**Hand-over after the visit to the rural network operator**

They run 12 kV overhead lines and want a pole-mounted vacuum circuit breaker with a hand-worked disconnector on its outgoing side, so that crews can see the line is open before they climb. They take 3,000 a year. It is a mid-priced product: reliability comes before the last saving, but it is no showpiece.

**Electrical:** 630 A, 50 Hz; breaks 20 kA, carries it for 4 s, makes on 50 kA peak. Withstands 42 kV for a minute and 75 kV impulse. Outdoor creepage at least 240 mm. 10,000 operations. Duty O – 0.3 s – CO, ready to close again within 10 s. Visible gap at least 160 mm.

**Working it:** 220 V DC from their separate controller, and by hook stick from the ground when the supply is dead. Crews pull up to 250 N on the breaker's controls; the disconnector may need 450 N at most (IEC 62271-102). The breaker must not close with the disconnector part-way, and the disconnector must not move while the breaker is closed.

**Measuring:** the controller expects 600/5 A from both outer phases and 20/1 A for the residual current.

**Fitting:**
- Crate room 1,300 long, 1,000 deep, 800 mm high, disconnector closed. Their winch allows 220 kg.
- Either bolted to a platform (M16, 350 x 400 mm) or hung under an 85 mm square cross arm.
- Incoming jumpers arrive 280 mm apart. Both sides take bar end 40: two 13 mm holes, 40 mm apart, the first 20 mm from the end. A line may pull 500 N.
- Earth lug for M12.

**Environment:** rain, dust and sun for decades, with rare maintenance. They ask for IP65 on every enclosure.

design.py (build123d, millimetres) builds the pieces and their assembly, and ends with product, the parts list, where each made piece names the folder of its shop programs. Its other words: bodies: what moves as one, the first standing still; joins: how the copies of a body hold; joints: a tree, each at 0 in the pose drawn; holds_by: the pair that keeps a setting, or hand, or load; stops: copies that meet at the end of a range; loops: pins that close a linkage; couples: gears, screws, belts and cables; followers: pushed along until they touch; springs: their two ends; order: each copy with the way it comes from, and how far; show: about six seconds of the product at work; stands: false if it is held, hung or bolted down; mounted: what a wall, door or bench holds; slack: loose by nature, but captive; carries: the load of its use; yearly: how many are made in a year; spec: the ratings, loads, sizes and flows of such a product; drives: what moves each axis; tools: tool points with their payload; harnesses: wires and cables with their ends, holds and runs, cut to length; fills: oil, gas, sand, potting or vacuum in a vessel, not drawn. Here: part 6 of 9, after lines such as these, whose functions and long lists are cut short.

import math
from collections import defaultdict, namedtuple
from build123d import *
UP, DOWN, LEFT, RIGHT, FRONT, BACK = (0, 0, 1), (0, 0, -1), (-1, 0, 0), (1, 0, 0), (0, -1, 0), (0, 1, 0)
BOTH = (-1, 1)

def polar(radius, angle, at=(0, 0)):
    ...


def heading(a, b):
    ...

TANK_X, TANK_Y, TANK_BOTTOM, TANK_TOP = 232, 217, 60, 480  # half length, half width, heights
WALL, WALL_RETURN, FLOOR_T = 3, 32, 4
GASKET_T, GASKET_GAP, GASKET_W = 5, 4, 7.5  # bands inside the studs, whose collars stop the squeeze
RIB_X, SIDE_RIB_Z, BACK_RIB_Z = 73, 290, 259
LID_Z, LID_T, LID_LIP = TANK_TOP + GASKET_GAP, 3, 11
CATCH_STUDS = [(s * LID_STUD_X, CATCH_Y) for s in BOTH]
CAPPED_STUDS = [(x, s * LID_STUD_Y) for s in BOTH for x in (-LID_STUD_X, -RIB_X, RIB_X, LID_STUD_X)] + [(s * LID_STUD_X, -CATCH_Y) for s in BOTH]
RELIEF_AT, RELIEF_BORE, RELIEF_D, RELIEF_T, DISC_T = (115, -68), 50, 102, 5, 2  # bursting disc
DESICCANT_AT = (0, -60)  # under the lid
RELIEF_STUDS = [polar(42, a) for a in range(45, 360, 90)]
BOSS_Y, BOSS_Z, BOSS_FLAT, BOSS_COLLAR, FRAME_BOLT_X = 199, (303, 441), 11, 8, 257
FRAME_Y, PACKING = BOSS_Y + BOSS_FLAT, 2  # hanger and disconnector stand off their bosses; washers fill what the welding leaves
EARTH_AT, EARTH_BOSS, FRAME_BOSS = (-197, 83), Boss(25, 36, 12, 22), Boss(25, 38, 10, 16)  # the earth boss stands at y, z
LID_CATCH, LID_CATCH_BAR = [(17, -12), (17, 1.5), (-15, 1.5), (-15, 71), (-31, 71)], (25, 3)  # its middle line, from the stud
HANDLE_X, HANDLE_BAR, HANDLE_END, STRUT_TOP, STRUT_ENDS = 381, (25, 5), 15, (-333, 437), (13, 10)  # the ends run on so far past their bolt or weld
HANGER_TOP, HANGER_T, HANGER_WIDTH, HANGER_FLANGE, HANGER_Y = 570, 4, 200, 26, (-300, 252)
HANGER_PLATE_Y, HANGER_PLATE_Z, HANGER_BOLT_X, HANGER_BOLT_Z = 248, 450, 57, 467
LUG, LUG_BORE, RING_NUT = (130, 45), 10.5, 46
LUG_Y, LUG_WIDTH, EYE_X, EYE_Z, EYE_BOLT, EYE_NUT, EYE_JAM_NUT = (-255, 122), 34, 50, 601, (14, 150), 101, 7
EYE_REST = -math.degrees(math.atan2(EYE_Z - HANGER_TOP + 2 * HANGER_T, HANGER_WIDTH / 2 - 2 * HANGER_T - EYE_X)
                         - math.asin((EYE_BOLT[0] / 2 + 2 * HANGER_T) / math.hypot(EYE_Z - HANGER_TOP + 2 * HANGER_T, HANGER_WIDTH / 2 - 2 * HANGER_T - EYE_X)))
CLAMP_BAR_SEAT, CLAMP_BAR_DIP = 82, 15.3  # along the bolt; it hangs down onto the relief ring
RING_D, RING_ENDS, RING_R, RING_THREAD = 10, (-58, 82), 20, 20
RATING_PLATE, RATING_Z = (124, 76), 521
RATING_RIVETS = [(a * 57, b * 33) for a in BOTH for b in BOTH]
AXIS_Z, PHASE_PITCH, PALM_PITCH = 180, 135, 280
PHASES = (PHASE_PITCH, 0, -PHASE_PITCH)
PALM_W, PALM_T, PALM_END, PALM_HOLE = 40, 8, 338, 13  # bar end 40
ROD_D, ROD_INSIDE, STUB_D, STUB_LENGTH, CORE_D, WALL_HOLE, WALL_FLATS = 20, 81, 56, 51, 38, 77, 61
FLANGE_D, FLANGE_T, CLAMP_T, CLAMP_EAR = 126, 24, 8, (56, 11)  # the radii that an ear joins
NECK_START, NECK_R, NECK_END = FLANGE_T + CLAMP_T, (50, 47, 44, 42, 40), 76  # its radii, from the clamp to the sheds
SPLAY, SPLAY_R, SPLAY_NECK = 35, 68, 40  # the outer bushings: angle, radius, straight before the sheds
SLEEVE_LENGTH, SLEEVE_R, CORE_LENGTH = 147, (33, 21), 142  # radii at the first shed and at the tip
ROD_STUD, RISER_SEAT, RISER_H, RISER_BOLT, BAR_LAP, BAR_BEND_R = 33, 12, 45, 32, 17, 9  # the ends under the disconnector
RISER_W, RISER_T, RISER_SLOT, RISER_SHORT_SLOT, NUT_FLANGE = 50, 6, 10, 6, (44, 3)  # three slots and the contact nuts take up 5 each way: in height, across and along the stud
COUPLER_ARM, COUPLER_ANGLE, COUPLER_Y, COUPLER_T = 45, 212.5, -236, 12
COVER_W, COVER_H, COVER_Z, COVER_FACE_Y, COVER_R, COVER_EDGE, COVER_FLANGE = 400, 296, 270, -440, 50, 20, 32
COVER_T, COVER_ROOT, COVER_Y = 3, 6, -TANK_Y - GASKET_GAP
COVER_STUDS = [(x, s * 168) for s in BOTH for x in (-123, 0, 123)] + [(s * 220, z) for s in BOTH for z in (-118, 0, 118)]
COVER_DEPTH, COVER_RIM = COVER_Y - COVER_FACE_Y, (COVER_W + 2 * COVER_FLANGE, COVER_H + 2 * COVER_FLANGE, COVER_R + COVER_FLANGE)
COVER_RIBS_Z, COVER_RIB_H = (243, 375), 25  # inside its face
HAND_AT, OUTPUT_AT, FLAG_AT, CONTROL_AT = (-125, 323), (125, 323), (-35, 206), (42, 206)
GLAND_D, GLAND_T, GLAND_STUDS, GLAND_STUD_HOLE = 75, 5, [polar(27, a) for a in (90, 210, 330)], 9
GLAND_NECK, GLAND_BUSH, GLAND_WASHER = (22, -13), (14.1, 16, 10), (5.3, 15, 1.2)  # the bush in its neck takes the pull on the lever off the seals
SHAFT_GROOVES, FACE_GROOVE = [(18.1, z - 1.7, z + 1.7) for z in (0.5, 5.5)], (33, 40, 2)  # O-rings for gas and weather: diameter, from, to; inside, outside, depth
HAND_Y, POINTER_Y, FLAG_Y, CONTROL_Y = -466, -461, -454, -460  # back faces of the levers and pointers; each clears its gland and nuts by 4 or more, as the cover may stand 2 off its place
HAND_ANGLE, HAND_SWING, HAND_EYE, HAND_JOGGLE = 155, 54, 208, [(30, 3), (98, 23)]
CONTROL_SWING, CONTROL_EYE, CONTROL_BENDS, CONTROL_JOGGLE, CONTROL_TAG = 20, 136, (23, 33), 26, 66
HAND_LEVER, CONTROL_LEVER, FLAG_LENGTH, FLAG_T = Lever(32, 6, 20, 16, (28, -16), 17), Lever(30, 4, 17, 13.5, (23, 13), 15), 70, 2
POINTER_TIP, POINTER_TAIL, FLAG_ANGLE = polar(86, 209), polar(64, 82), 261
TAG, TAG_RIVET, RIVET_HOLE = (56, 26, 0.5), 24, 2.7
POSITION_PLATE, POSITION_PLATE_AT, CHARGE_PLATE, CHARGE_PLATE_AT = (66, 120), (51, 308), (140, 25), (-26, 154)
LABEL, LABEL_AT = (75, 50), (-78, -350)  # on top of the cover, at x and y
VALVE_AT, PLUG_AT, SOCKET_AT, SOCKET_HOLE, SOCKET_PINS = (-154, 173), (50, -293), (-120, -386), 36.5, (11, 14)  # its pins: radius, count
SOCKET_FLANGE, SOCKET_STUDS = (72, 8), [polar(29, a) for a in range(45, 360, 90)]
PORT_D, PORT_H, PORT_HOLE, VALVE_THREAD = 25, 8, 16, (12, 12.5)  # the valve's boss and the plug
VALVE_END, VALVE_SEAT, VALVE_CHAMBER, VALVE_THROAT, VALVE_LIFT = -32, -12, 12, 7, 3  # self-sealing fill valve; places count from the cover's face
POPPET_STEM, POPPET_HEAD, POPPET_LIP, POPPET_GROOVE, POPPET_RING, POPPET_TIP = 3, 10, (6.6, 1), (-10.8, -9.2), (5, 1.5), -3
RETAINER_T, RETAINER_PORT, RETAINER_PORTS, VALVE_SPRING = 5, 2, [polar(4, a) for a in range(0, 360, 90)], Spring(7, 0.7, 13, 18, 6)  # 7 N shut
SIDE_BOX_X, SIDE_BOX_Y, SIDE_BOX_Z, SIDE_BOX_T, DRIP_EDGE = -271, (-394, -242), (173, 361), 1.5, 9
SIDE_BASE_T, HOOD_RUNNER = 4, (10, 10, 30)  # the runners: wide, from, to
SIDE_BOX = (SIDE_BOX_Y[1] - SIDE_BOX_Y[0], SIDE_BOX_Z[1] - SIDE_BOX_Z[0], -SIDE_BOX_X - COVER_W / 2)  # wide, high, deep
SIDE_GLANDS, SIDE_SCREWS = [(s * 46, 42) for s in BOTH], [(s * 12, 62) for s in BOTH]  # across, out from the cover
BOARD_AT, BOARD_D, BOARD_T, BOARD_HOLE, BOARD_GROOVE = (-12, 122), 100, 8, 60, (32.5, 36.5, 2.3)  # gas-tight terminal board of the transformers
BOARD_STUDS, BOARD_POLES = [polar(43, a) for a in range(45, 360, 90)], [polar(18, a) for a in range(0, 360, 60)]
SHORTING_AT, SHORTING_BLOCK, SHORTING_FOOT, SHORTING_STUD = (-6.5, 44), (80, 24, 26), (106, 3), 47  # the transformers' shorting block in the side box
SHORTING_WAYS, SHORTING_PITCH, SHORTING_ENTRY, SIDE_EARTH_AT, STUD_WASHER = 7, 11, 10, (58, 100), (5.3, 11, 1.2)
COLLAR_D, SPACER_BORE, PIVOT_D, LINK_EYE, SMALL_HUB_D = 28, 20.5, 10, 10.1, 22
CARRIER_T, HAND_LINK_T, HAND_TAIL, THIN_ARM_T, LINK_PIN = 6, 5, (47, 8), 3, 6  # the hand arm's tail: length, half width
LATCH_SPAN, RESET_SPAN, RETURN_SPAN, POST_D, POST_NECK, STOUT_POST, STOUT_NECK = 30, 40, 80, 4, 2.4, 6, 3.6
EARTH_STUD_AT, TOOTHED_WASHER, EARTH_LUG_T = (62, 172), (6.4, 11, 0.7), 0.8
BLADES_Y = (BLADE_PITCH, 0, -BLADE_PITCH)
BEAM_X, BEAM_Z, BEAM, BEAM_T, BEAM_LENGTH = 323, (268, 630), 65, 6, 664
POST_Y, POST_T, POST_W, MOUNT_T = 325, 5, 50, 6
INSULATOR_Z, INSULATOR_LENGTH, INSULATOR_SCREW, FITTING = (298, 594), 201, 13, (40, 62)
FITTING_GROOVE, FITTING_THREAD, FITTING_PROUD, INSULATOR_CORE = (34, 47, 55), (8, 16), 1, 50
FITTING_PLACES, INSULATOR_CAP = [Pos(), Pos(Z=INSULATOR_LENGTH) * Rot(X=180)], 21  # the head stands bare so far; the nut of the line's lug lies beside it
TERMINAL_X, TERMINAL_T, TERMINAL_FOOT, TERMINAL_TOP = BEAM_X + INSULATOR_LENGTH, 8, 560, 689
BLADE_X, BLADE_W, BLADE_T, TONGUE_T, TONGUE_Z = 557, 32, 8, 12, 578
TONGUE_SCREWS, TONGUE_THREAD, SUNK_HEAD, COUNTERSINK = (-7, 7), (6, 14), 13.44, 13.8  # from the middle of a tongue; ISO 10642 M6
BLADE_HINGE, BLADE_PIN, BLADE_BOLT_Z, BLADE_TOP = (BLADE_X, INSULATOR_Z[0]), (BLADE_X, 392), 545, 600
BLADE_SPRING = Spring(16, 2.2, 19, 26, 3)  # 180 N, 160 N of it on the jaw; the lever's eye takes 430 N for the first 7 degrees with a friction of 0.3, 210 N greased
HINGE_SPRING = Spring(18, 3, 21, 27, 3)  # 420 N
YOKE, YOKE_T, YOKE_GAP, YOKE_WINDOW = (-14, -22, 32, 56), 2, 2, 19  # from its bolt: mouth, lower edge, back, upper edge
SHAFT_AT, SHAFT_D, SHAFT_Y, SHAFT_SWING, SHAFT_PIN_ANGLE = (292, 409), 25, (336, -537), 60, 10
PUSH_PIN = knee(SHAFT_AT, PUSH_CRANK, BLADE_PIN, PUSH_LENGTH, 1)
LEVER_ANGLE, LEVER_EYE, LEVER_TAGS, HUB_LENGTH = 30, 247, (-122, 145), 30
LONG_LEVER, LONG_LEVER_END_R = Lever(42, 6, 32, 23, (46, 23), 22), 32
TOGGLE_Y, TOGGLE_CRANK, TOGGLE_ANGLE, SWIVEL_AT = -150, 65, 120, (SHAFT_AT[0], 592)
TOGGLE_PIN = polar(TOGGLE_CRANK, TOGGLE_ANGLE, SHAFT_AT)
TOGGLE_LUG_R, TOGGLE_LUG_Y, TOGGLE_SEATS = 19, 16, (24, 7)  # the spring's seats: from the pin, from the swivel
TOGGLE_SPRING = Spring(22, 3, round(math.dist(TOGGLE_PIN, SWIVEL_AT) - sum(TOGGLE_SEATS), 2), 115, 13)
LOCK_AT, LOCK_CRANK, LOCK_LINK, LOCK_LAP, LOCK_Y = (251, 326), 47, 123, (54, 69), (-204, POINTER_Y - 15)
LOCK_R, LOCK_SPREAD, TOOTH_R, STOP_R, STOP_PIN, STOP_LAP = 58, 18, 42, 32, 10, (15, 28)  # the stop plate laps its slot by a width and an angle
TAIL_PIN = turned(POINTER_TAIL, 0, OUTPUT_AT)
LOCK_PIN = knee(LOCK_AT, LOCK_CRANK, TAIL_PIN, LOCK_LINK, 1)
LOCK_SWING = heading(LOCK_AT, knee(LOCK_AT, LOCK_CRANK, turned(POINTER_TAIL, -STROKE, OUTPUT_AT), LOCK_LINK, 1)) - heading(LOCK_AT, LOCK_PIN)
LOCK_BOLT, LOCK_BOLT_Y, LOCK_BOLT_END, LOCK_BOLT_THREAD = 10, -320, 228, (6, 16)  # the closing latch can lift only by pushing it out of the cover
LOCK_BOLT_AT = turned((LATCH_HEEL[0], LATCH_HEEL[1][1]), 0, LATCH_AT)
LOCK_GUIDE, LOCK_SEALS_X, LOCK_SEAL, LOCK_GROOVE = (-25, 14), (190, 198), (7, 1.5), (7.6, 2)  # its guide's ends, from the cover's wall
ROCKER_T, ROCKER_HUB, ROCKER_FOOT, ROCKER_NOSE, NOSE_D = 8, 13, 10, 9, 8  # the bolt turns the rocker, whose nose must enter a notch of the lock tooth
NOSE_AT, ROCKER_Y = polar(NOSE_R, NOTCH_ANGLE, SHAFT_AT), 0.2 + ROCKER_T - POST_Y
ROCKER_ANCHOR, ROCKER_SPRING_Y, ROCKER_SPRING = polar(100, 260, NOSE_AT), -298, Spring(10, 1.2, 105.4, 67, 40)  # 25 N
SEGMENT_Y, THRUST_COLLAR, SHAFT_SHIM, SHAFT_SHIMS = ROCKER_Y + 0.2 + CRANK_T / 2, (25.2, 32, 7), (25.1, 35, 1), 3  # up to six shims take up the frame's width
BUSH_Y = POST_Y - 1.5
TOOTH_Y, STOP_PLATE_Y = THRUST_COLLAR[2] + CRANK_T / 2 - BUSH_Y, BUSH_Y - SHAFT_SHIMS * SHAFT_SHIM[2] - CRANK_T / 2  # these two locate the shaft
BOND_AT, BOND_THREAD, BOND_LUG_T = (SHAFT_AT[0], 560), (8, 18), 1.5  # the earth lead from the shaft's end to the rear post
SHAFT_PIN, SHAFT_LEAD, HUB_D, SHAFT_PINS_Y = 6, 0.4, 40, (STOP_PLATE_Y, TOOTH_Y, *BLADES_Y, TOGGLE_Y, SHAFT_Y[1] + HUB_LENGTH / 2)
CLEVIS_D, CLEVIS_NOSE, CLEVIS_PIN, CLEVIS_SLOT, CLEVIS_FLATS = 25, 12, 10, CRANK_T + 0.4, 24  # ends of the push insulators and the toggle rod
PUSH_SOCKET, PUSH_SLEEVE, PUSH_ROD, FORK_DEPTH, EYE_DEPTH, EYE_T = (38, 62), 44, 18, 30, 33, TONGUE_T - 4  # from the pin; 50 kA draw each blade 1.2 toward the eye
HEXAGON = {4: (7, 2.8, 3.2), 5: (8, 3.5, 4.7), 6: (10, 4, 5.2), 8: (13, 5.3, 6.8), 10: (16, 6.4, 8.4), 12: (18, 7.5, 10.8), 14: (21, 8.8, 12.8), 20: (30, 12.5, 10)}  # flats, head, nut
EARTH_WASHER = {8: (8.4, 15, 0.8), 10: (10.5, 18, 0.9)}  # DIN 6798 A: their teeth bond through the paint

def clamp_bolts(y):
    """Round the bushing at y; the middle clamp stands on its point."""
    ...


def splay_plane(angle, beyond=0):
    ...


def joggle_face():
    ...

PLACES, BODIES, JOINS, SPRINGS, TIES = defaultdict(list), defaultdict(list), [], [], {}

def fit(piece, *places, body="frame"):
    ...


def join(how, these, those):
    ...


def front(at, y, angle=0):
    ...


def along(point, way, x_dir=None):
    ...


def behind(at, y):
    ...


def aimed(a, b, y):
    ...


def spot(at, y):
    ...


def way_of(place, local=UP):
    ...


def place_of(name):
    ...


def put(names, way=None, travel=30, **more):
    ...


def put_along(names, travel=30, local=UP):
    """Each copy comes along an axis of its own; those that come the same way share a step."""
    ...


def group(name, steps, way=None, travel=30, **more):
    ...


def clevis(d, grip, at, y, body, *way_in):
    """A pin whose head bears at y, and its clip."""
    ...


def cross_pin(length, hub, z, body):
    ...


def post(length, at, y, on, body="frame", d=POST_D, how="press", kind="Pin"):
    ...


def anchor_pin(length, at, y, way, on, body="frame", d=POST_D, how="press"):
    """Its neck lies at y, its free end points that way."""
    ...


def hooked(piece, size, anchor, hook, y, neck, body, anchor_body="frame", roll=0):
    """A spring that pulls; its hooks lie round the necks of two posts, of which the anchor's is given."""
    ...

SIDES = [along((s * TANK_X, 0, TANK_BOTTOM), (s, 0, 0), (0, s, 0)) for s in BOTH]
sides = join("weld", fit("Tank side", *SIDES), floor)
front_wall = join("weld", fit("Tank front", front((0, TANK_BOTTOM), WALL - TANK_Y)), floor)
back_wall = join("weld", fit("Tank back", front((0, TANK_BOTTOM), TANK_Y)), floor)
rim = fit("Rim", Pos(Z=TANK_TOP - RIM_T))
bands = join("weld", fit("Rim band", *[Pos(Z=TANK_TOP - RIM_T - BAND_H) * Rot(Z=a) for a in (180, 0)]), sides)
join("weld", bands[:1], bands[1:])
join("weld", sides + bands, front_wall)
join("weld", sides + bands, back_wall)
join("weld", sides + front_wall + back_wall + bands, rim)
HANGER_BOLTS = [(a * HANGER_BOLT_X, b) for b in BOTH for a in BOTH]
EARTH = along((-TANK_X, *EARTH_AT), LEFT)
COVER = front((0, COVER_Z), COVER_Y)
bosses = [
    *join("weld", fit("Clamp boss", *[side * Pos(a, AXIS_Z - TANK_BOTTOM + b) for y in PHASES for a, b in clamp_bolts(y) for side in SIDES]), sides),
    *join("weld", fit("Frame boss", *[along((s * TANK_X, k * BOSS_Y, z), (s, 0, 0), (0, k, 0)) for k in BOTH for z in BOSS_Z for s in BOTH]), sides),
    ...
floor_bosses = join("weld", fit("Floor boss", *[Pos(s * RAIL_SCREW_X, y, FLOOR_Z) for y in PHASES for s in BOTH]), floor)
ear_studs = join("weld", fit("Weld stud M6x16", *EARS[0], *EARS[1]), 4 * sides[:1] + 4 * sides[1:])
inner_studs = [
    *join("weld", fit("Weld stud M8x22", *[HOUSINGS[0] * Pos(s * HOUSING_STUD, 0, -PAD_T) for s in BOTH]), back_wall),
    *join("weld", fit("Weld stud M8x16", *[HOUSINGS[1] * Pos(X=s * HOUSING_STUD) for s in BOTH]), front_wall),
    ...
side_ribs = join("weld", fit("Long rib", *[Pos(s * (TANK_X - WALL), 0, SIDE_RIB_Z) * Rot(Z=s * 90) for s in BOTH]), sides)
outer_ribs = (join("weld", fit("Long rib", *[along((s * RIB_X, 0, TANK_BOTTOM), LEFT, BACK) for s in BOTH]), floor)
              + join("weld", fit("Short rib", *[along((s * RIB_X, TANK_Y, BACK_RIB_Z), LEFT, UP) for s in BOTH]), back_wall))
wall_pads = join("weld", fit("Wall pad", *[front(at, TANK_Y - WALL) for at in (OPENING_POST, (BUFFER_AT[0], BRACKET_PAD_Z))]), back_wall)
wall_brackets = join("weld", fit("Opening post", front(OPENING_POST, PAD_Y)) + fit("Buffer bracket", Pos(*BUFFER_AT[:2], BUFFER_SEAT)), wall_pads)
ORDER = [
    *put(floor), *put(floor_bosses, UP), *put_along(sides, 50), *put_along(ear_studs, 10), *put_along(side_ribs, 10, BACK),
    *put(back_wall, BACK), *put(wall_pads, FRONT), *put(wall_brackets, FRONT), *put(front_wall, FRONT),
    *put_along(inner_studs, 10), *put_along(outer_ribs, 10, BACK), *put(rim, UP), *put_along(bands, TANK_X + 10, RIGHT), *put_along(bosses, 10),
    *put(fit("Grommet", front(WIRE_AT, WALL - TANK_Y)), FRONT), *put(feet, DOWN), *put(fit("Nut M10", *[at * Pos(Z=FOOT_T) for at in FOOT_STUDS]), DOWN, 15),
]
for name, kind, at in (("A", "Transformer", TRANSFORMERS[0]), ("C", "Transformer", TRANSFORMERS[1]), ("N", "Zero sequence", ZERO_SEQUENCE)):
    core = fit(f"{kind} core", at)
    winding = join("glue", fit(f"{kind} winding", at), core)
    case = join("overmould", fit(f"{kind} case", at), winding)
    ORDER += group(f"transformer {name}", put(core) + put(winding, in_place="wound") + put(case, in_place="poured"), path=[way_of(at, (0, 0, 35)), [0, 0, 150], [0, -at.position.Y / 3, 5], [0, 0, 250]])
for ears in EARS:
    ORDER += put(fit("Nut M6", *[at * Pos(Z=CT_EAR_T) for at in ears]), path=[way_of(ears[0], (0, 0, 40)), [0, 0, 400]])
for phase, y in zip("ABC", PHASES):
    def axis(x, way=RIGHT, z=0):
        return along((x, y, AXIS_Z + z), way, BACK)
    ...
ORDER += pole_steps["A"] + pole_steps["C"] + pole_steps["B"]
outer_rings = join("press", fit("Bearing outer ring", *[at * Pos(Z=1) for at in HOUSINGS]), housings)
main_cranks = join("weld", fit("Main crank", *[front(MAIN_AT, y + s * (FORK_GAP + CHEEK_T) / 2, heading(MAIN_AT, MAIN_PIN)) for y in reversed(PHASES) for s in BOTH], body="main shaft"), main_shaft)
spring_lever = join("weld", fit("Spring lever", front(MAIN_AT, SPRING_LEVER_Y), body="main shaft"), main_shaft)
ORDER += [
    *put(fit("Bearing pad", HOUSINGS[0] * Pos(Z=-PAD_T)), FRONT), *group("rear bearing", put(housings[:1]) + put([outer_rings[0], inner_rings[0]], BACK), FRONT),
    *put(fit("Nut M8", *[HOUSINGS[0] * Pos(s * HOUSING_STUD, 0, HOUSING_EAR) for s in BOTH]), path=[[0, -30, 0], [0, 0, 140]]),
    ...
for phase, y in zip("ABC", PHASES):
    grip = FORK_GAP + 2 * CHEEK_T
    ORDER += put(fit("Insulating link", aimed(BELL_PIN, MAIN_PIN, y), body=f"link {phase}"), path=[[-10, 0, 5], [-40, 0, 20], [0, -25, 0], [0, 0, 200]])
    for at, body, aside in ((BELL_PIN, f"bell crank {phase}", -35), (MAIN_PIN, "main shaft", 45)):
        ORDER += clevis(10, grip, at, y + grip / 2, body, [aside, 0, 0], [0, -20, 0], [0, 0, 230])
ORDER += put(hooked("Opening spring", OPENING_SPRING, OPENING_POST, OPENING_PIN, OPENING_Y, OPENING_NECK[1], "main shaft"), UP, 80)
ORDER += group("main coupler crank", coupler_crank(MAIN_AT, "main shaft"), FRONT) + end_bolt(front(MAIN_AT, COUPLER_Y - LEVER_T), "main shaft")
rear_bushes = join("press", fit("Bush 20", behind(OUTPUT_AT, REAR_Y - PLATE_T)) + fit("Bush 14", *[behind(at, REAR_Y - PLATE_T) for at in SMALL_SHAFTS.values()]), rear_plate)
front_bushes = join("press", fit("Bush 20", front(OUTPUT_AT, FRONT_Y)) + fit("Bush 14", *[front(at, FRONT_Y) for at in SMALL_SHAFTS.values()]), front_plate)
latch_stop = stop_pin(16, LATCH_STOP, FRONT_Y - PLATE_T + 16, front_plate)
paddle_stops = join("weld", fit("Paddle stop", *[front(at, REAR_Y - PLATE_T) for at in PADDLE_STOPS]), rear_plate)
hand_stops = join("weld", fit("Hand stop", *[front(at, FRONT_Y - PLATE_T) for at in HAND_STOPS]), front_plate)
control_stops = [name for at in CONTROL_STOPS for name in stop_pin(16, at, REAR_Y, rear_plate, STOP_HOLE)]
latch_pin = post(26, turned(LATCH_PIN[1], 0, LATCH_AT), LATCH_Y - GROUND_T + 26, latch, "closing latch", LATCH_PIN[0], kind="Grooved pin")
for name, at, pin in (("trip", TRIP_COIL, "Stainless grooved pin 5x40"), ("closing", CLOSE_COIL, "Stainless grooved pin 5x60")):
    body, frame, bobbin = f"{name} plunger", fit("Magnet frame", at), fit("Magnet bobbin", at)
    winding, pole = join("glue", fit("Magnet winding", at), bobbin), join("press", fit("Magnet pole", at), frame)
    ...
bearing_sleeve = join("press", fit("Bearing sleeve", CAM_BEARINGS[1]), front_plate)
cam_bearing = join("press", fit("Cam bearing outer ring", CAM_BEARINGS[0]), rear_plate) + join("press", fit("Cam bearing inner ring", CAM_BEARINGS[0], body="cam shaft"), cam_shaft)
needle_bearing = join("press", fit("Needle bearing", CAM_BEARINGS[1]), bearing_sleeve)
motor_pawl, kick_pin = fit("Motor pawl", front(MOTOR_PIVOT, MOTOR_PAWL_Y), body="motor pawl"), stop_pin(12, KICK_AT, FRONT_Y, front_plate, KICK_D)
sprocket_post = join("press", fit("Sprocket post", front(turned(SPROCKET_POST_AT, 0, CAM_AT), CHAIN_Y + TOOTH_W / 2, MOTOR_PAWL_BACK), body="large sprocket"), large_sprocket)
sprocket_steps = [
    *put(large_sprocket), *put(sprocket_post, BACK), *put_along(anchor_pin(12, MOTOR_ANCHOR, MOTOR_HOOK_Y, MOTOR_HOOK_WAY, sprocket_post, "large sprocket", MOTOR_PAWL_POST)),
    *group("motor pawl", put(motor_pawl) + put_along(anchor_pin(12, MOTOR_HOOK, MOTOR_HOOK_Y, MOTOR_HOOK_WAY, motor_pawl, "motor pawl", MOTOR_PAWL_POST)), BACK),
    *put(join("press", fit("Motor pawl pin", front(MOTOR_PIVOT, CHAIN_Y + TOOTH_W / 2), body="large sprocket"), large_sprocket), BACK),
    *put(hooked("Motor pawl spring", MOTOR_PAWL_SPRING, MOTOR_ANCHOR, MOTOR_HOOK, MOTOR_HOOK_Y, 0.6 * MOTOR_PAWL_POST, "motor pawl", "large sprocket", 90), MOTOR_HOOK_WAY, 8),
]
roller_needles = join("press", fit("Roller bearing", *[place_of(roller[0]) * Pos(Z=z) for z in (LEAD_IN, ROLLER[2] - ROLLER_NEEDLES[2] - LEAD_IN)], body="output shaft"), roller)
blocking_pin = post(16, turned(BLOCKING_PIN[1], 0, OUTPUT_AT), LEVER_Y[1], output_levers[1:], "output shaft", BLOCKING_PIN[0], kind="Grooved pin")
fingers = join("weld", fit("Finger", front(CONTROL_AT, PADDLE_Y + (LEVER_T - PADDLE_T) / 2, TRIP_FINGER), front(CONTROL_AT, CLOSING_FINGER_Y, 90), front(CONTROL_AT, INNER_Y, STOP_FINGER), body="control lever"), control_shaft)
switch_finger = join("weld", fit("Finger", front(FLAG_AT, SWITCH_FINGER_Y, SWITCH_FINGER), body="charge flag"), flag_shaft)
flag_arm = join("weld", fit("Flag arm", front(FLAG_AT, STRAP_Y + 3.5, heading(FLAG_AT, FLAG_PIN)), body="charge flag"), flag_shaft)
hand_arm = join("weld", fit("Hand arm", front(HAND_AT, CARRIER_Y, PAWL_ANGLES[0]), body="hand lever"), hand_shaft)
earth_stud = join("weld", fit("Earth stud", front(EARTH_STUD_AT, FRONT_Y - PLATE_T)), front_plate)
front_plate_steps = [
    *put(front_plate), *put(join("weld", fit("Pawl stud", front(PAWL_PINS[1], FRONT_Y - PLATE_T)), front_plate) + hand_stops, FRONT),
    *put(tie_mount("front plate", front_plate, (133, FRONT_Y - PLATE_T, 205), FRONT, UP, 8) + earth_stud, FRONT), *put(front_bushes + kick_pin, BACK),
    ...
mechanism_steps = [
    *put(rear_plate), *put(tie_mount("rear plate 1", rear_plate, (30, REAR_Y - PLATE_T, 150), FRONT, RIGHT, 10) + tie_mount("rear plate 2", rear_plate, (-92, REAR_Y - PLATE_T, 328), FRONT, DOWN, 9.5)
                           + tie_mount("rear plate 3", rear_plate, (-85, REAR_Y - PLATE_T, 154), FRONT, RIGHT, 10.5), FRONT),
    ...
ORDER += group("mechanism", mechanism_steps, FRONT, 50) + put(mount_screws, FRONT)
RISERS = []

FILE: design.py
for s, side in zip(BOTH, SIDES):
    for phase, y in zip("ABC", PHASES):
        at, kind = along((s * TANK_X, y, AXIS_Z), (s, 0, 0), FRONT if y < 0 else BACK), "Bent" if y else "Straight"
        conductor = fit(f"{kind} conductor" if s < 0 else f"{kind} stud conductor", at)
        body = join("overmould", fit(f"{kind} bushing", at), conductor)
        sheds = join("overmould", fit("Bushing sheds", at * (splay_plane(SPLAY, SPLAY_NECK).location if y else Pos(Z=NECK_END))), body)
        join("overmould", sheds, conductor)
        clamp = fit("Bushing clamp", side * Pos(s * y, AXIS_Z - TANK_BOTTOM, FLANGE_T) * Rot(Z=0 if y else 180))
        round_the_bend = {"turn": {"at": list((at * Pos(SPLAY_R, 0, NECK_START)).position), "axis": way_of(at, BACK), "angle": SPLAY},
                          "path": [way_of(at * Rot(Y=SPLAY), (0, 0, 230)), way_of(at, (0, 0, 130))]}
        ORDER += group(f"bushing {phase}{1 if s < 0 else 2}", [
            *put(conductor), *put(body, in_place="poured"), *put(sheds, in_place="poured"), *put(fit("Bushing O-ring", at * Pos(Z=2)), (-s, 0, 0), 90),
            *(put(clamp, **round_the_bend) if y else put(clamp, (s, 0, 0), PALM_END)),
        ], (s, 0, 0), ROD_INSIDE + 5)
        ORDER += put(fit("Bolt M10x25", *[side * Pos(a, AXIS_Z - TANK_BOTTOM + b, NECK_START) for a, b in clamp_bolts(s * y)]), (s, 0, 0), 26)
        if s > 0:
            seat = place_of(sheds[0]) * Pos(Z=SLEEVE_LENGTH + RISER_SEAT)
            RISERS.append(along(seat.position, way_of(seat), Vector(UP).cross(Vector(way_of(seat)))))
ORDER += put_along(fit("Contact nut", *[at * Rot(X=180) for at in RISERS]), ROD_STUD + 2, DOWN)
for piece, z in (("Riser", 0), ("Contact nut", RISER_T)):
    ORDER += put_along(fit(piece, *[at * Pos(Z=z) for at in RISERS]), ROD_STUD + 2)
RISER_BOLTS = [(at * Pos(0, RISER_H, RISER_BOLT)).position for at in RISERS]

# Cover, side box and controls
cover = fit("Cover", COVER)
SIDE = along((-COVER_W / 2, sum(SIDE_BOX_Y) / 2, SIDE_BOX_Z[0]), LEFT, FRONT)
hood, BOARD = fit("Side box hood", SIDE), SIDE * Pos(BOARD_AT)
SOCKET = along((*SOCKET_AT, COVER_Z - COVER_H / 2), DOWN)
GLANDS = [front(at, COVER_FACE_Y) for at in (HAND_AT, OUTPUT_AT, FLAG_AT, CONTROL_AT)]
VALVE = front(VALVE_AT, COVER_FACE_Y)
VALVE_SPRING_SEATS = [VALVE * Pos(Z=VALVE_END + RETAINER_T + z) for z in (0, VALVE_SPRING.fitted)]
valve_boss, poppet, valve_spring = fit("Valve boss", VALVE), fit("Valve poppet", VALVE, body="fill valve"), fit("Valve spring", VALVE_SPRING_SEATS[0])
retainer = join("press", fit("Valve retainer", VALVE * Pos(Z=VALVE_END)), valve_boss)
SPRINGS.append({"copy": valve_spring[0], "from": ["frame", list(VALVE_SPRING_SEATS[0].position)], "to": ["fill valve", list(VALVE_SPRING_SEATS[1].position)]})
valve_steps = [*group("poppet", put(poppet) + put(fit("Valve O-ring", VALVE * Pos(Z=sum(POPPET_GROOVE) / 2), body="fill valve"), FRONT), BACK, 40), *put(valve_spring, BACK), *put(retainer, BACK)]
lock_guide = join("weld", fit("Lock guide", along((COVER_W / 2, LOCK_BOLT_Y, LOCK_BOLT_AT[1]), RIGHT)), cover)
cover_ribs = join("weld", fit("Cover rib", *[Pos(0, COVER_FACE_Y + COVER_T, z) for z in COVER_RIBS_Z]), cover)
side_base = fit("Side box base", SIDE)
cover_fittings = join("weld", valve_boss + fit("Cover plug", Pos(*PLUG_AT, COVER_Z + COVER_H / 2)) + side_base
                      + fit("Weld screw M6x20", *[BOARD * Pos(*at, -COVER_T) * Rot(X=180) for at in BOARD_STUDS])
                      + fit("Weld screw M5x14", *[gland * Pos(*at, -COVER_T) * Rot(X=180) for gland in GLANDS for at in GLAND_STUDS]), cover)
socket_screws = join("weld", fit("Weld screw M5x18", *[SOCKET * Pos(*at, -COVER_T) * Rot(X=180) for at in SOCKET_STUDS]), cover)
signs = join("glue", fit("Position plate", front(POSITION_PLATE_AT, COVER_FACE_Y)) + fit("Charge plate", front(CHARGE_PLATE_AT, COVER_FACE_Y))
             + fit("Cover label", Pos(*LABEL_AT, COVER_Z + COVER_H / 2)), cover)


def tagged(lever, t, tags, body):
    """The riveted tags of a lever of thickness t."""
    plates = [name for piece, at in tags.items() for name in fit(piece, place_of(lever[0]) * at, body=body)]
    rivets = fit(f"Rivet 2.5x{t + TAG[2]}", *[place_of(name) * Pos(s * TAG_RIVET, 0, TAG[2]) for name in plates for s in BOTH], body=body)
    return put_along(plates) + put_along(rivets)


def cover_nuts(studs, away):
    return [step for piece, z in (("Contact washer M8", COVER_T), ("Dome nut M8", COVER_T + 2)) for step in put(fit(piece, *[COVER * Pos(*at, z) for at in studs]), path=[[0, -12, 0], away])]


def gland_steps(at):
    gland, seals = fit("Shaft gland", at), fit("Shaft O-ring", *[at * Pos(Z=(start + end) / 2) for _, start, end in SHAFT_GROOVES])
    return put(gland) + put(seals, FRONT) + put(join("press", fit("Gland bush", at * Pos(Z=GLAND_NECK[1])), gland) + fit("Gland O-ring", at * Pos(Z=1)), BACK)


def lever_bolt(body, at, y):
    return put(fit("Wide washer M6", front(at, y), body=body), FRONT) + put(fit("Bolt M6x12", front(at, y - 1.6), body=body), FRONT)


pointer = fit("Position pointer", front(OUTPUT_AT, POINTER_Y), body="output shaft")
pointer_hub = join("weld", fit("Pointer hub", front(OUTPUT_AT, POINTER_Y, COUPLER_ANGLE), body="output shaft"), pointer)
charging_lever = fit("Charging lever", front(HAND_AT, HAND_Y, HAND_ANGLE), body="hand lever")
control_lever = fit("Control lever", front(CONTROL_AT, CONTROL_Y), body="control lever")
CONTROL_TAGS = {tag: Pos(s * CONTROL_TAG, 0, CONTROL_JOGGLE + CONTROL_LEVER.t) for tag, s in zip(("Green tag", "Red tag"), BOTH)}
board, terminal_studs = fit("Terminal board", BOARD), fit("Terminal stud", *[BOARD * Pos(at) for at in BOARD_POLES])
join("overmould", 6 * board, terminal_studs)
board_nuts, STUD_SEATS = fit("Nut M6", *[BOARD * Pos(*at, BOARD_T) for at in BOARD_STUDS]), [BOARD * Pos(*at, BOARD_T + 1) for at in BOARD_POLES]
board_steps = [  # once the cover is on, the transformers' leads are drawn out through its hole and soldered to the board, which then shuts the hole
    *group("terminal board", [*put(terminal_studs), *put(board, in_place="poured"), *put(fit("Board O-ring", BOARD * Pos(Z=BOARD_GROOVE[2] / 2)), RIGHT)], LEFT, 90), *put(board_nuts, LEFT, 70),
    *[step for piece, z in (("Conical washer M5", 0), ("Nut M5", STUD_WASHER[2])) for step in put(fit(piece, *[at * Pos(Z=EARTH_LUG_T + z) for at in STUD_SEATS]), LEFT, 70)],
]
SHORTING, SIDE_EARTH = (SIDE * Pos(*at, SIDE_BASE_T) for at in (SHORTING_AT, SIDE_EARTH_AT))
shorting_block, side_earth = fit("Shorting block", SHORTING), fit("Earth stud", SIDE_EARTH)
side_box_welded = (join("weld", fit("Side box roof", Pos(-COVER_W / 2, sum(SIDE_BOX_Y) / 2, SIDE_BOX_Z[1] - WALL)), cover)
                   + join("weld", side_earth + fit("Weld stud M5x10", *[SHORTING * Pos(X=s * SHORTING_STUD) for s in BOTH]), side_base))
side_box_steps = [
    *put(shorting_block + fit("Toothed washer M6", SIDE_EARTH), LEFT, 75),
    *put(fit("Nut M5", *[SHORTING * Pos(s * SHORTING_STUD, 0, SHORTING_FOOT[1]) for s in BOTH]) + fit("Nut M6", SIDE_EARTH * Pos(Z=TOOTHED_WASHER[2] + EARTH_LUG_T)), LEFT, 75),
    *put(fit("Cable gland", *[SIDE * Location((x, SIDE_BOX_T, z), (90, 0, 0)) for x, z in SIDE_GLANDS]), DOWN),
    *put(fit("Thin nut M20", *[SIDE * Location((x, SIDE_BOX_T + SIDE_BASE_T, z), (-90, 0, 0)) for x, z in SIDE_GLANDS]), UP, 12),
]
socket_steps = put(fit("Control socket", SOCKET), DOWN) + put(fit("Nut M5", *[SOCKET * Pos(*at, SOCKET_FLANGE[1]) for at in SOCKET_STUDS]), DOWN)
ORDER += [
    *put(join("glue", fit("Cover gasket", COVER * Pos(Z=-GASKET_GAP)), front_wall), FRONT, 280),
    *group("cover", [*put(cover), *put(cover_ribs, BACK, COVER_DEPTH + 10), *put_along(cover_fittings), *put(side_box_welded, LEFT, 75), *put(socket_screws, UP), *put(lock_guide, RIGHT), *put_along(signs),
                     *valve_steps, *socket_steps, *side_box_steps], FRONT, 280),
    *cover_nuts(COVER_STUDS[:3], [0, 0, -120]), *cover_nuts(COVER_STUDS[6:9], [-120, 0, 0]), *cover_nuts(COVER_STUDS[3:6] + COVER_STUDS[9:], [0, -250, 0]), *board_steps,
    *[step for k, at in enumerate(GLANDS) for step in group(f"gland {k + 1}", gland_steps(at), FRONT, 80)],
    *put(fit("Wide washer M5", *[gland * Pos(*at, GLAND_T) for gland in GLANDS for at in GLAND_STUDS]), FRONT),
    *put(fit("Dome nut M5", *[gland * Pos(*at, GLAND_T + GLAND_WASHER[2]) for gland in GLANDS for at in GLAND_STUDS]), FRONT),
    *put(fit("Charge pointer", front(FLAG_AT, FLAG_Y, FLAG_ANGLE), body="charge flag"), FRONT), *group("position pointer", put(pointer) + put(pointer_hub, BACK), FRONT),
    *lever_bolt("charge flag", FLAG_AT, FLAG_Y - FLAG_T), *lever_bolt("output shaft", OUTPUT_AT, POINTER_Y - THIN_ARM_T),
    *group("control lever", put(control_lever) + tagged(control_lever, CONTROL_LEVER.t, CONTROL_TAGS, "control lever"), FRONT),
    *group("charging lever", put(charging_lever) + tagged(charging_lever, HAND_LEVER.t, {"Yellow tag": joggle_face()}, "hand lever"), FRONT),
    *lever_bolt("control lever", CONTROL_AT, CONTROL_Y - CONTROL_LEVER.t),
]
for piece, z in (("Washer M10", 0), ("Nut M10", 2), ("Dome nut M10", 2 + HEXAGON[10][2])):
    ORDER += put(fit(piece, front(HAND_AT, HAND_Y - HAND_LEVER.t - z), body="hand lever"), FRONT)
LOCK_BOLT_PLACE = along(spot(LOCK_BOLT_AT, LOCK_BOLT_Y), RIGHT)
lock_bolt, lock_screw, lock_nut, lock_seals = (fit(piece, *[LOCK_BOLT_PLACE * Pos(Z=x - LOCK_BOLT_AT[0]) for x in places], body="lock bolt") for piece, places in (
    ("Lock bolt", LOCK_BOLT_AT[:1]), ("Bolt M6x20", [LOCK_AT[0] - ROCKER_FOOT - HEXAGON[6][1]]), ("Nut M6", [LOCK_BOLT_END]), ("Bolt O-ring", LOCK_SEALS_X)))
ORDER += group("lock bolt", put(lock_bolt) + put(lock_seals, RIGHT, 45) + group("lock screw", put(lock_screw) + put(lock_nut, LEFT), RIGHT), RIGHT, 110)

# Lid
lid, LID_TOP = fit("Lid", Pos(Z=LID_Z)), LID_Z + LID_T
RELIEF, DESICCANT = Pos(*RELIEF_AT, LID_TOP), along((*DESICCANT_AT, LID_Z), DOWN)
LID_NUTS = [Pos(*at, LID_TOP + EARTH_WASHER[10][2]) for at in CAPPED_STUDS]
lid_nuts, lid_ribs = fit("Nut M10", *LID_NUTS), join("weld", fit("Short rib", *[along((s * RIB_X, 0, LID_Z), LEFT, BACK) for s in BOTH]), lid)
ORDER += [
    *put(join("glue", fit("Lid gasket", Pos(Z=TANK_TOP)), rim), UP),
    *group("lid", [*put(lid), *put(lid_ribs, DOWN),
                   *put(join("weld", fit("Weld screw M6x20", *[RELIEF * Pos(*at, -LID_T) * Rot(X=180) for at in RELIEF_STUDS]), lid), DOWN), *put(fit("Bursting disc", RELIEF), UP),
                   *put(fit("Relief ring", RELIEF * Pos(Z=DISC_T)), UP), *put(fit("Nut M6", *[RELIEF * Pos(*at, DISC_T + RELIEF_T) for at in RELIEF_STUDS]), UP),
                   *put(join("weld", fit("Weld stud M6x16", DESICCANT), lid), DOWN), *put(fit("Desiccant", DESICCANT), DOWN), *put(fit("Nut M6", DESICCANT * Pos(Z=6)), DOWN, 40)], UP, 70),
    *put(fit("Lid catch", *[Pos(x, y, LID_TOP) * Rot(Z=180 * (x < 0)) for x, y in CATCH_STUDS]), UP, 40),
    *put(fit("Toothed washer M10", *[Pos(*at, LID_TOP) for at in CAPPED_STUDS]), UP),
    *put(lid_nuts + fit("Nut M10", *[Pos(*at, LID_TOP + LID_CATCH_BAR[1]) for at in CATCH_STUDS]), UP),
    *put(join("press", fit("Nut cap", *LID_NUTS), lid_nuts), UP),
    *put(fit("Screw plug", VALVE * Pos(Z=PORT_H)), FRONT),
    *put(fit("Washer M12", EARTH * Pos(Z=EARTH_BOSS.length)), LEFT), *put(fit("Bolt M12x20", EARTH * Pos(Z=EARTH_BOSS.length + 2.5)), LEFT),
]

# Disconnector
upper_beam, lower_beam = fit("Upper beam", Pos(BEAM_X, 0, BEAM_Z[1])), fit("Lower beam", Pos(BEAM_X, 0, BEAM_Z[0]) * Rot(X=180))
posts = join("weld", join("weld", fit("Front post", front(SHAFT_AT, -POST_Y)) + fit("Rear post", front(SHAFT_AT, POST_Y)), upper_beam), lower_beam)
upper_plates = join("weld", fit("Upper mount", *[front((FRAME_BOLT_X, BOSS_Z[1]), s * (FRAME_Y + PACKING + MOUNT_T / 2)) for s in BOTH]) + fit("Toggle lug", *[front(SWIVEL_AT, TOGGLE_Y + s * TOGGLE_LUG_Y) for s in BOTH]), upper_beam)

lower_mounts = join("weld", fit("Lower mount", *[front((FRAME_BOLT_X, BOSS_Z[0]), s * (FRAME_Y + PACKING + MOUNT_T / 2)) for s in BOTH]), lower_beam)
shaft_bushes = join("press", fit("Bush 25", *[along(spot(SHAFT_AT, s * (POST_Y + POST_T)), (0, -s, 0)) for s in BOTH]), posts)
shaft_stop = post(20, polar(STOP_R, 270, SHAFT_AT), POST_Y + POST_T, posts[1:], d=STOP_PIN, how="weld")
stop_plate = fit("Stop plate", front(SHAFT_AT, STOP_PLATE_Y), body="disconnector shaft")
lock_tooth = fit("Lock tooth", front(SHAFT_AT, TOOTH_Y), body="disconnector shaft")
shaft_cranks = fit("Push crank", *[front(SHAFT_AT, y) for y in BLADES_Y], body="disconnector shaft") + fit("Toggle crank", front(SHAFT_AT, TOGGLE_Y), body="disconnector shaft")
lever_hub = fit("Lever hub", front(SHAFT_AT, SHAFT_Y[1] + HUB_LENGTH, SHAFT_PIN_ANGLE), body="disconnector shaft")
long_lever = join("weld", fit("Disconnector lever", front(SHAFT_AT, SHAFT_Y[1], LEVER_ANGLE), body="disconnector shaft"), lever_hub)
shaft_pins = join("press", fit("Spring pin 6x40", *[front(SHAFT_AT, y, SHAFT_PIN_ANGLE) * Location((-HUB_D / 2, 0, 0), (0, 90, 0)) for y in SHAFT_PINS_Y],
                               body="disconnector shaft"), stop_plate + lock_tooth + shaft_cranks + lever_hub)
TOGGLE = aimed(TOGGLE_PIN, SWIVEL_AT, TOGGLE_Y)
toggle_spring = fit("Toggle spring", TOGGLE * Pos(Z=TOGGLE_SEATS[0]), body="toggle rod")
SPRINGS.append({"copy": toggle_spring[0], "from": ["toggle rod", list((TOGGLE * Pos(Z=TOGGLE_SEATS[0])).position)], "to": ["toggle swivel", list((TOGGLE * Pos(Z=TOGGLE_SEATS[0] + TOGGLE_SPRING.fitted)).position)]})
LOCK_ANGLE = heading(LOCK_AT, SHAFT_AT) - LOCK_SWING
lock_rod = fit("Interlock rod", front(LOCK_AT, LOCK_Y[0], LOCK_ANGLE), body="interlock rod")
lock_crank = join("weld", fit("Interlock crank", front(LOCK_AT, LOCK_Y[1] + 3, heading(LOCK_AT, LOCK_PIN)), body="interlock rod"), lock_rod)
lock_segment = fit("Lock segment", front(LOCK_AT, SEGMENT_Y, LOCK_ANGLE), body="interlock rod")
lock_rocker = fit("Lock rocker", front(LOCK_AT, ROCKER_Y), body="lock rocker")
rocker_nose = anchor_pin(32, NOSE_AT, ROCKER_SPRING_Y, BACK, lock_rocker, "lock rocker", NOSE_D)
shaft_shims = fit("Shaft shim", *[front(SHAFT_AT, BUSH_Y - k * SHAFT_SHIM[2]) for k in range(SHAFT_SHIMS)], body="disconnector shaft")
BONDS = {"disconnector shaft": behind(SHAFT_AT, SHAFT_Y[0]), "frame": behind(BOND_AT, POST_Y + POST_T)}
bond_washers, bond_bolts = ([fit(piece, at * Pos(Z=z), body=body)[0] for body, at in BONDS.items()] for piece, z in (("Toothed washer M8", 0), ("Bolt M8x16", EARTH_WASHER[8][2] + BOND_LUG_T)))
disconnector_steps = [
    *put(upper_beam), *put(upper_plates + posts, DOWN), *put(lower_beam, DOWN), *put(lower_mounts, LEFT), *put_along(shaft_bushes, 10, DOWN), *put(shaft_stop, BACK),
    *put(fit("Toggle swivel", TOGGLE * Pos(Z=math.dist(TOGGLE_PIN, SWIVEL_AT)), body="toggle swivel"), BACK, 40),
    *group("toggle rod", put(fit("Toggle fork", TOGGLE, body="toggle rod")) + put_along(fit("Toggle rod", TOGGLE * Pos(Z=TOGGLE_SEATS[0]), body="toggle rod"))
           + put_along(toggle_spring, 130), way_of(TOGGLE, DOWN), 40),
    *group("lock rocker", put(lock_rocker) + put(rocker_nose, BACK), BACK), *put(anchor_pin(40, ROCKER_ANCHOR, ROCKER_SPRING_Y, BACK, posts[:1], d=STOUT_POST), BACK),
    *[step for shim in shaft_shims for step in put([shim], FRONT)], *put(fit("Thrust collar", behind(SHAFT_AT, -BUSH_Y), body="disconnector shaft"), BACK),
    *put(stop_plate, FRONT), *put(lock_tooth, BACK), *put(shaft_cranks, DOWN),
    *put(fit("Disconnector shaft", front(SHAFT_AT, SHAFT_Y[0], SHAFT_PIN_ANGLE), body="disconnector shaft"), FRONT, 680),
    *put_along(shaft_pins[:-1], 45), *clevis(10, 24, TOGGLE_PIN, TOGGLE_Y + 12, "toggle rod"),
    *put(bond_washers, BACK), *put(bond_bolts, BACK),
    *put(lock_segment, LEFT, 60), *group("interlock rod", put(lock_rod) + put(lock_crank, FRONT), FRONT, 140),
    *put_along(cross_pin(SMALL_HUB_D, lock_segment, 0, "interlock rod")), *put(fit("E-clip 10", front(LOCK_AT, -POST_Y - POST_T - 0.2, 270), body="interlock rod"), UP),
    *put(hooked("Rocker spring", ROCKER_SPRING, ROCKER_ANCHOR, NOSE_AT, ROCKER_SPRING_Y, STOUT_NECK, "lock rocker"), BACK, 12),
]


def sprung_bolt(at, y, under_head, spring, size, washer, washer_t, body):
    """It presses the two blades on their tongue; its spring bears on the rear blade."""
    half = TONGUE_T / 2 + BLADE_T
    seat = y + half + size.fitted
    return [*put(fit("Bolt M8x65", front(at, y - half - under_head), body=body), FRONT, 70), *put(fit(spring, behind(at, y + half), body=body), BACK, 45),
            *put(fit(washer, behind(at, seat), body=body), BACK), *put(fit("Lock nut M8", behind(at, seat + washer_t), body=body), BACK)]


for phase, y, terminal, yoke in zip("ABC", BLADES_Y, ("Rear hinge terminal", "Hinge terminal", "Front hinge terminal"), ("Yellow yoke", "Green yoke", "Red yoke")):
    blade, rod, half = f"blades {phase}", f"push insulator {phase}", TONGUE_T / 2 + BLADE_T
    terminals = fit(terminal, Pos(TERMINAL_X, y, INSULATOR_Z[0])) + fit("Line terminal", along((TERMINAL_X, y, INSULATOR_Z[1]), RIGHT, BACK))
    tongues = fit("Hinge tongue", front(BLADE_HINGE, y)) + fit("Contact tongue", front((BLADE_X, TONGUE_Z), y))
    for k, z in enumerate(INSULATOR_Z):
        at = along((BEAM_X, y, z), RIGHT, BACK)
        core, fittings = fit("Insulator core", at), fit("Insulator fitting", *[at * end for end in FITTING_PLACES])
        JOINS.extend([core[0], name, "overmould"] for name in fittings)
        sheds = join("overmould", fit("Insulator sheds", at * Pos(Z=FITTING_PROUD)), core)
        tongue_screws = fit("Sunk screw M6x20", *[along((TERMINAL_X + (COUNTERSINK - SUNK_HEAD) / 2, y, place_of(tongues[k]).position.Z + up), LEFT) for up in TONGUE_SCREWS])
        disconnector_steps += [
            *group(f"post insulator {phase}{k + 1}", put(fittings) + put(core, in_place="poured") + put(sheds, in_place="poured"), RIGHT),
            *put(fit("Bolt M8x20", *[along((BEAM_X - BEAM_T, y + s * INSULATOR_SCREW, z), LEFT) for s in BOTH]), LEFT, 22),
            *group(f"terminal {phase}{k + 1}", put([terminals[k]]) + put([tongues[k]], RIGHT) + put(tongue_screws, LEFT), RIGHT),
            *put(fit("Screw M8x20", *[along((TERMINAL_X + TERMINAL_T, y + s * INSULATOR_SCREW, z), RIGHT) for s in BOTH]), RIGHT, 70),
        ]
    blades = fit("Blade", *[front(BLADE_HINGE, y + s * (TONGUE_T + BLADE_T) / 2) * Rot(Y=180 * (s < 0)) for s in BOTH], body=blade)
    at = aimed(BLADE_PIN, PUSH_PIN, y)
    core = fit("Push core", at * Pos(Z=PUSH_SOCKET[0]), body=rod)
    ends = join("crimp", fit("Push eye", at, body=rod) + fit("Push fork", aimed(PUSH_PIN, BLADE_PIN, y), body=rod), core)
    sheds = fit("Push sheds", at * Pos(Z=PUSH_SLEEVE), body=rod)
    join("overmould", 3 * sheds, core + ends)
    disconnector_steps += [
        *group(rod, put(core) + put_along(ends, 30, DOWN) + put(sheds, in_place="poured"), way_of(at, DOWN), 40),
        *put(blades, RIGHT, 40), *sprung_bolt(BLADE_HINGE, y, 0, "Hinge spring", HINGE_SPRING, "Wide washer M8", 2, blade),
        *put(fit("Blade spacer", front((BLADE_X, BLADE_BOLT_Z), y + TONGUE_T / 2), body=blade), RIGHT), *put(fit(yoke, front((BLADE_X, BLADE_BOLT_Z), y), body=blade), RIGHT, 40),
        *sprung_bolt((BLADE_X, BLADE_BOLT_Z), y, YOKE_T, "Blade spring", BLADE_SPRING, "Washer M8", 1.6, blade),
        *clevis(10, 29, BLADE_PIN, y + half, blade), *clevis(10, CLEVIS_FLATS, PUSH_PIN, y + CLEVIS_FLATS / 2, rod, *[[0, 18, 0], [300, 0, 0]] * (y > 0)),
    ]
ORDER += [
    *put_along(fit("Washer M10", *[along((FRAME_BOLT_X, s * FRAME_Y, z), (0, s, 0)) for s in BOTH for z in BOSS_Z])),
    *group("disconnector", disconnector_steps, RIGHT, 60),
    *[step for s in BOTH for piece, out in (("Toothed washer M10", 0), ("Bolt M10x20", EARTH_WASHER[10][2]))
      for step in put(fit(piece, *[along((FRAME_BOLT_X, s * (FRAME_Y + PACKING + MOUNT_T + out), z), (0, s, 0)) for z in BOSS_Z]), path=[[0, s * (43 - out), 0], [-28, 0, -30], [0, s * 280, 0]])],
    *put(fit("Washer M12", *[along(at, DOWN) * Pos(Z=RISER_T) for at in RISER_BOLTS]), RIGHT, 40),
    *put(fit("Bolt M12x35", *[along(at, DOWN) * Pos(Z=RISER_T + 2.5) for at in RISER_BOLTS]), DOWN, 37),
    *put(fit("Conical washer M12", *[Pos(at) * Pos(Z=TERMINAL_T) for at in RISER_BOLTS]), path=[[0, 0, 20], [0, 80, 0]]),
    *put(fit("Nut M12", *[Pos(at) * Pos(Z=TERMINAL_T + 3) for at in RISER_BOLTS]), path=[[0, 0, 17], [0, 80, 0]]),
]
links = fit("Interlock link", front(TAIL_PIN, POINTER_Y - 4.5, heading(TAIL_PIN, LOCK_PIN)), front(LOCK_PIN, POINTER_Y - 7.5, heading(LOCK_PIN, TAIL_PIN)), body="interlock link")
LAPS = [polar(x, heading(TAIL_PIN, LOCK_PIN), TAIL_PIN) for x in LOCK_LAP]
LONG_TAGS = {tag: Pos(x, 0, LONG_LEVER.t) for tag, x in zip(("Red tag", "Green tag"), LEVER_TAGS)}
ORDER += [
    *group("interlock link", [*put(links[:1]), *put(links[1:], FRONT), *put(fit("Screw M5x12", *[front(at, POINTER_Y - 10.5) for at in LAPS], body="interlock link"), FRONT),
                              *put(fit("Nut M5", *[behind(at, POINTER_Y - 4.5) for at in LAPS], body="interlock link"), BACK)], UP, 20),
    *clevis(6, 7.5, TAIL_PIN, POINTER_Y, "output shaft"), *clevis(6, 7.5, LOCK_PIN, POINTER_Y - 7.5, "interlock link"),
    *group("disconnector lever", put(long_lever) + put(lever_hub, BACK) + tagged(long_lever, LONG_LEVER.t, LONG_TAGS, "disconnector shaft"), FRONT, 40),
    *put_along(shaft_pins[-1:], 45),
]

# Carrying frame and hanger
STRUT_FOOT, STRUT_Y = (-FRAME_BOLT_X, BOSS_Z[0]), FRAME_Y + HANDLE_BAR[1]
STRUT_SEATS, FRAME_SEATS = ([along((-FRAME_BOLT_X, s * y, z), (0, s, 0)) for s in BOTH] for y, z in zip((STRUT_Y + HANDLE_BAR[1], STRUT_Y), BOSS_Z))
carrying_frame = fit("Carrying frame", Pos(-FRAME_BOLT_X, 0, BOSS_Z[1]))
struts = join("weld", fit("Strut", *[front(STRUT_FOOT, s * (STRUT_Y + HANDLE_BAR[1] / 2), heading(STRUT_FOOT, STRUT_TOP)) for s in BOTH]), carrying_frame)
strut_spacers = join("weld", fit("Strut spacer", *[along(spot(STRUT_FOOT, s * STRUT_Y), (0, -s, 0)) for s in BOTH]), struts)
channel = fit("Hanger channel", Pos(Z=HANGER_TOP))
hanger_plates = join("weld", fit("Hanger front", front((0, HANGER_PLATE_Z), -HANGER_PLATE_Y)) + fit("Hanger back", front((0, HANGER_PLATE_Z), HANGER_PLATE_Y + HANGER_T)), channel)
hanger_steps = put(channel) + put(hanger_plates, DOWN) + put(join("weld", fit("Hanger lug", *[front((0, HANGER_TOP), y + s * (LUG_WIDTH - HANGER_T) / 2) for y in LUG_Y for s in BOTH]), channel), UP)
EYES, CLAMP_BARS, eye_steps = {}, {}, []
for (end, y), (hand, s) in [(a, b) for a in zip(("front", "rear"), LUG_Y) for b in zip(("left", "right"), BOTH)]:
    body, at, inward = f"{end} {hand} hanger bolt", Location((s * EYE_X, y, EYE_Z), (0, s * (90 - EYE_REST), 0)), Rot(Z=90 if y < 0 else -90)
    ring = Pos(s * EYE_X, y, EYE_Z) * inward
    EYES[body] = {"side": s, "y": y, "bolt": fit("Hanger bolt", at, body=body)}
    eye_steps += put(EYES[body]["bolt"], UP, 40) + put_along(fit("Lifting ring", ring), 80, RIGHT)
    for piece, z in (("Wide washer M5", 0), ("Bolt M5x12", GLAND_WASHER[2])):
        eye_steps += put(fit(piece, ring * along((RING_ENDS[1], 0, HANGER_TOP - HANGER_T - EYE_Z - z), DOWN)), DOWN)
    eye_steps += put_along(fit("Lock nut M10", ring * Location((-RING_NUT, 0, 0), (0, -90, 0))))
    if s > 0:
        CLAMP_BARS[body] = at * Pos(Z=CLAMP_BAR_SEAT) * Rot(Z=math.copysign(90 - CLAMP_BAR_DIP, -y))
        eye_steps += put_along(fit("Clamp bar", CLAMP_BARS[body], body=f"{end} clamp bar"), 60)
    for piece, z in (("Washer M14", -4), ("Spring washer M14", -0.5), ("Thin nut M14", 2.5), ("Nut M14", 2.5 + EYE_JAM_NUT)):
        eye_steps += put_along(fit(piece, at * Pos(Z=EYE_NUT + z), body=body), 60)
RATING = front((0, RATING_Z), -HANGER_PLATE_Y - HANGER_T)
HANGER_SEATS = [along((x, s * (HANGER_PLATE_Y + HANGER_T), HANGER_BOLT_Z), (0, s, 0)) for x, s in HANGER_BOLTS]
ORDER += [
    *group("carrying frame", put(carrying_frame) + put(struts, DOWN) + put_along(strut_spacers), path=[[-30, 0, 0], [0, 0, 100]]),
    *put_along(fit("Washer M10", *STRUT_SEATS, *FRAME_SEATS), 10),
    *put_along(fit("Bolt M10x25", *[at * Pos(Z=2) for at in STRUT_SEATS]) + fit("Bolt M10x20", *[at * Pos(Z=2) for at in FRAME_SEATS]), 24),
    *group("hanger", hanger_steps + eye_steps + put(fit("Rating plate", RATING), FRONT) + put(fit("Rivet 2.5x4.5", *[RATING * Pos(*at, TAG[2]) for at in RATING_RIVETS]), FRONT), UP, 80),
    *put(fit("Washer M10", *[at * Pos(Z=-HANGER_T - PACKING) for at in HANGER_SEATS]), UP),
    *put_along(fit("Washer M10", *HANGER_SEATS)), *put_along(fit("Bolt M10x25", *[at * Pos(Z=2) for at in HANGER_SEATS])),
    *put(hood, path=[[0, 0, -DRIP_EDGE - 1], [-SIDE_BOX[2] - 10, 0, 0]]),
    *put(fit("Screw M4x10", *[SIDE * Location((x, 0, z), (90, 0, 0)) for x, z in SIDE_SCREWS]), DOWN),
]
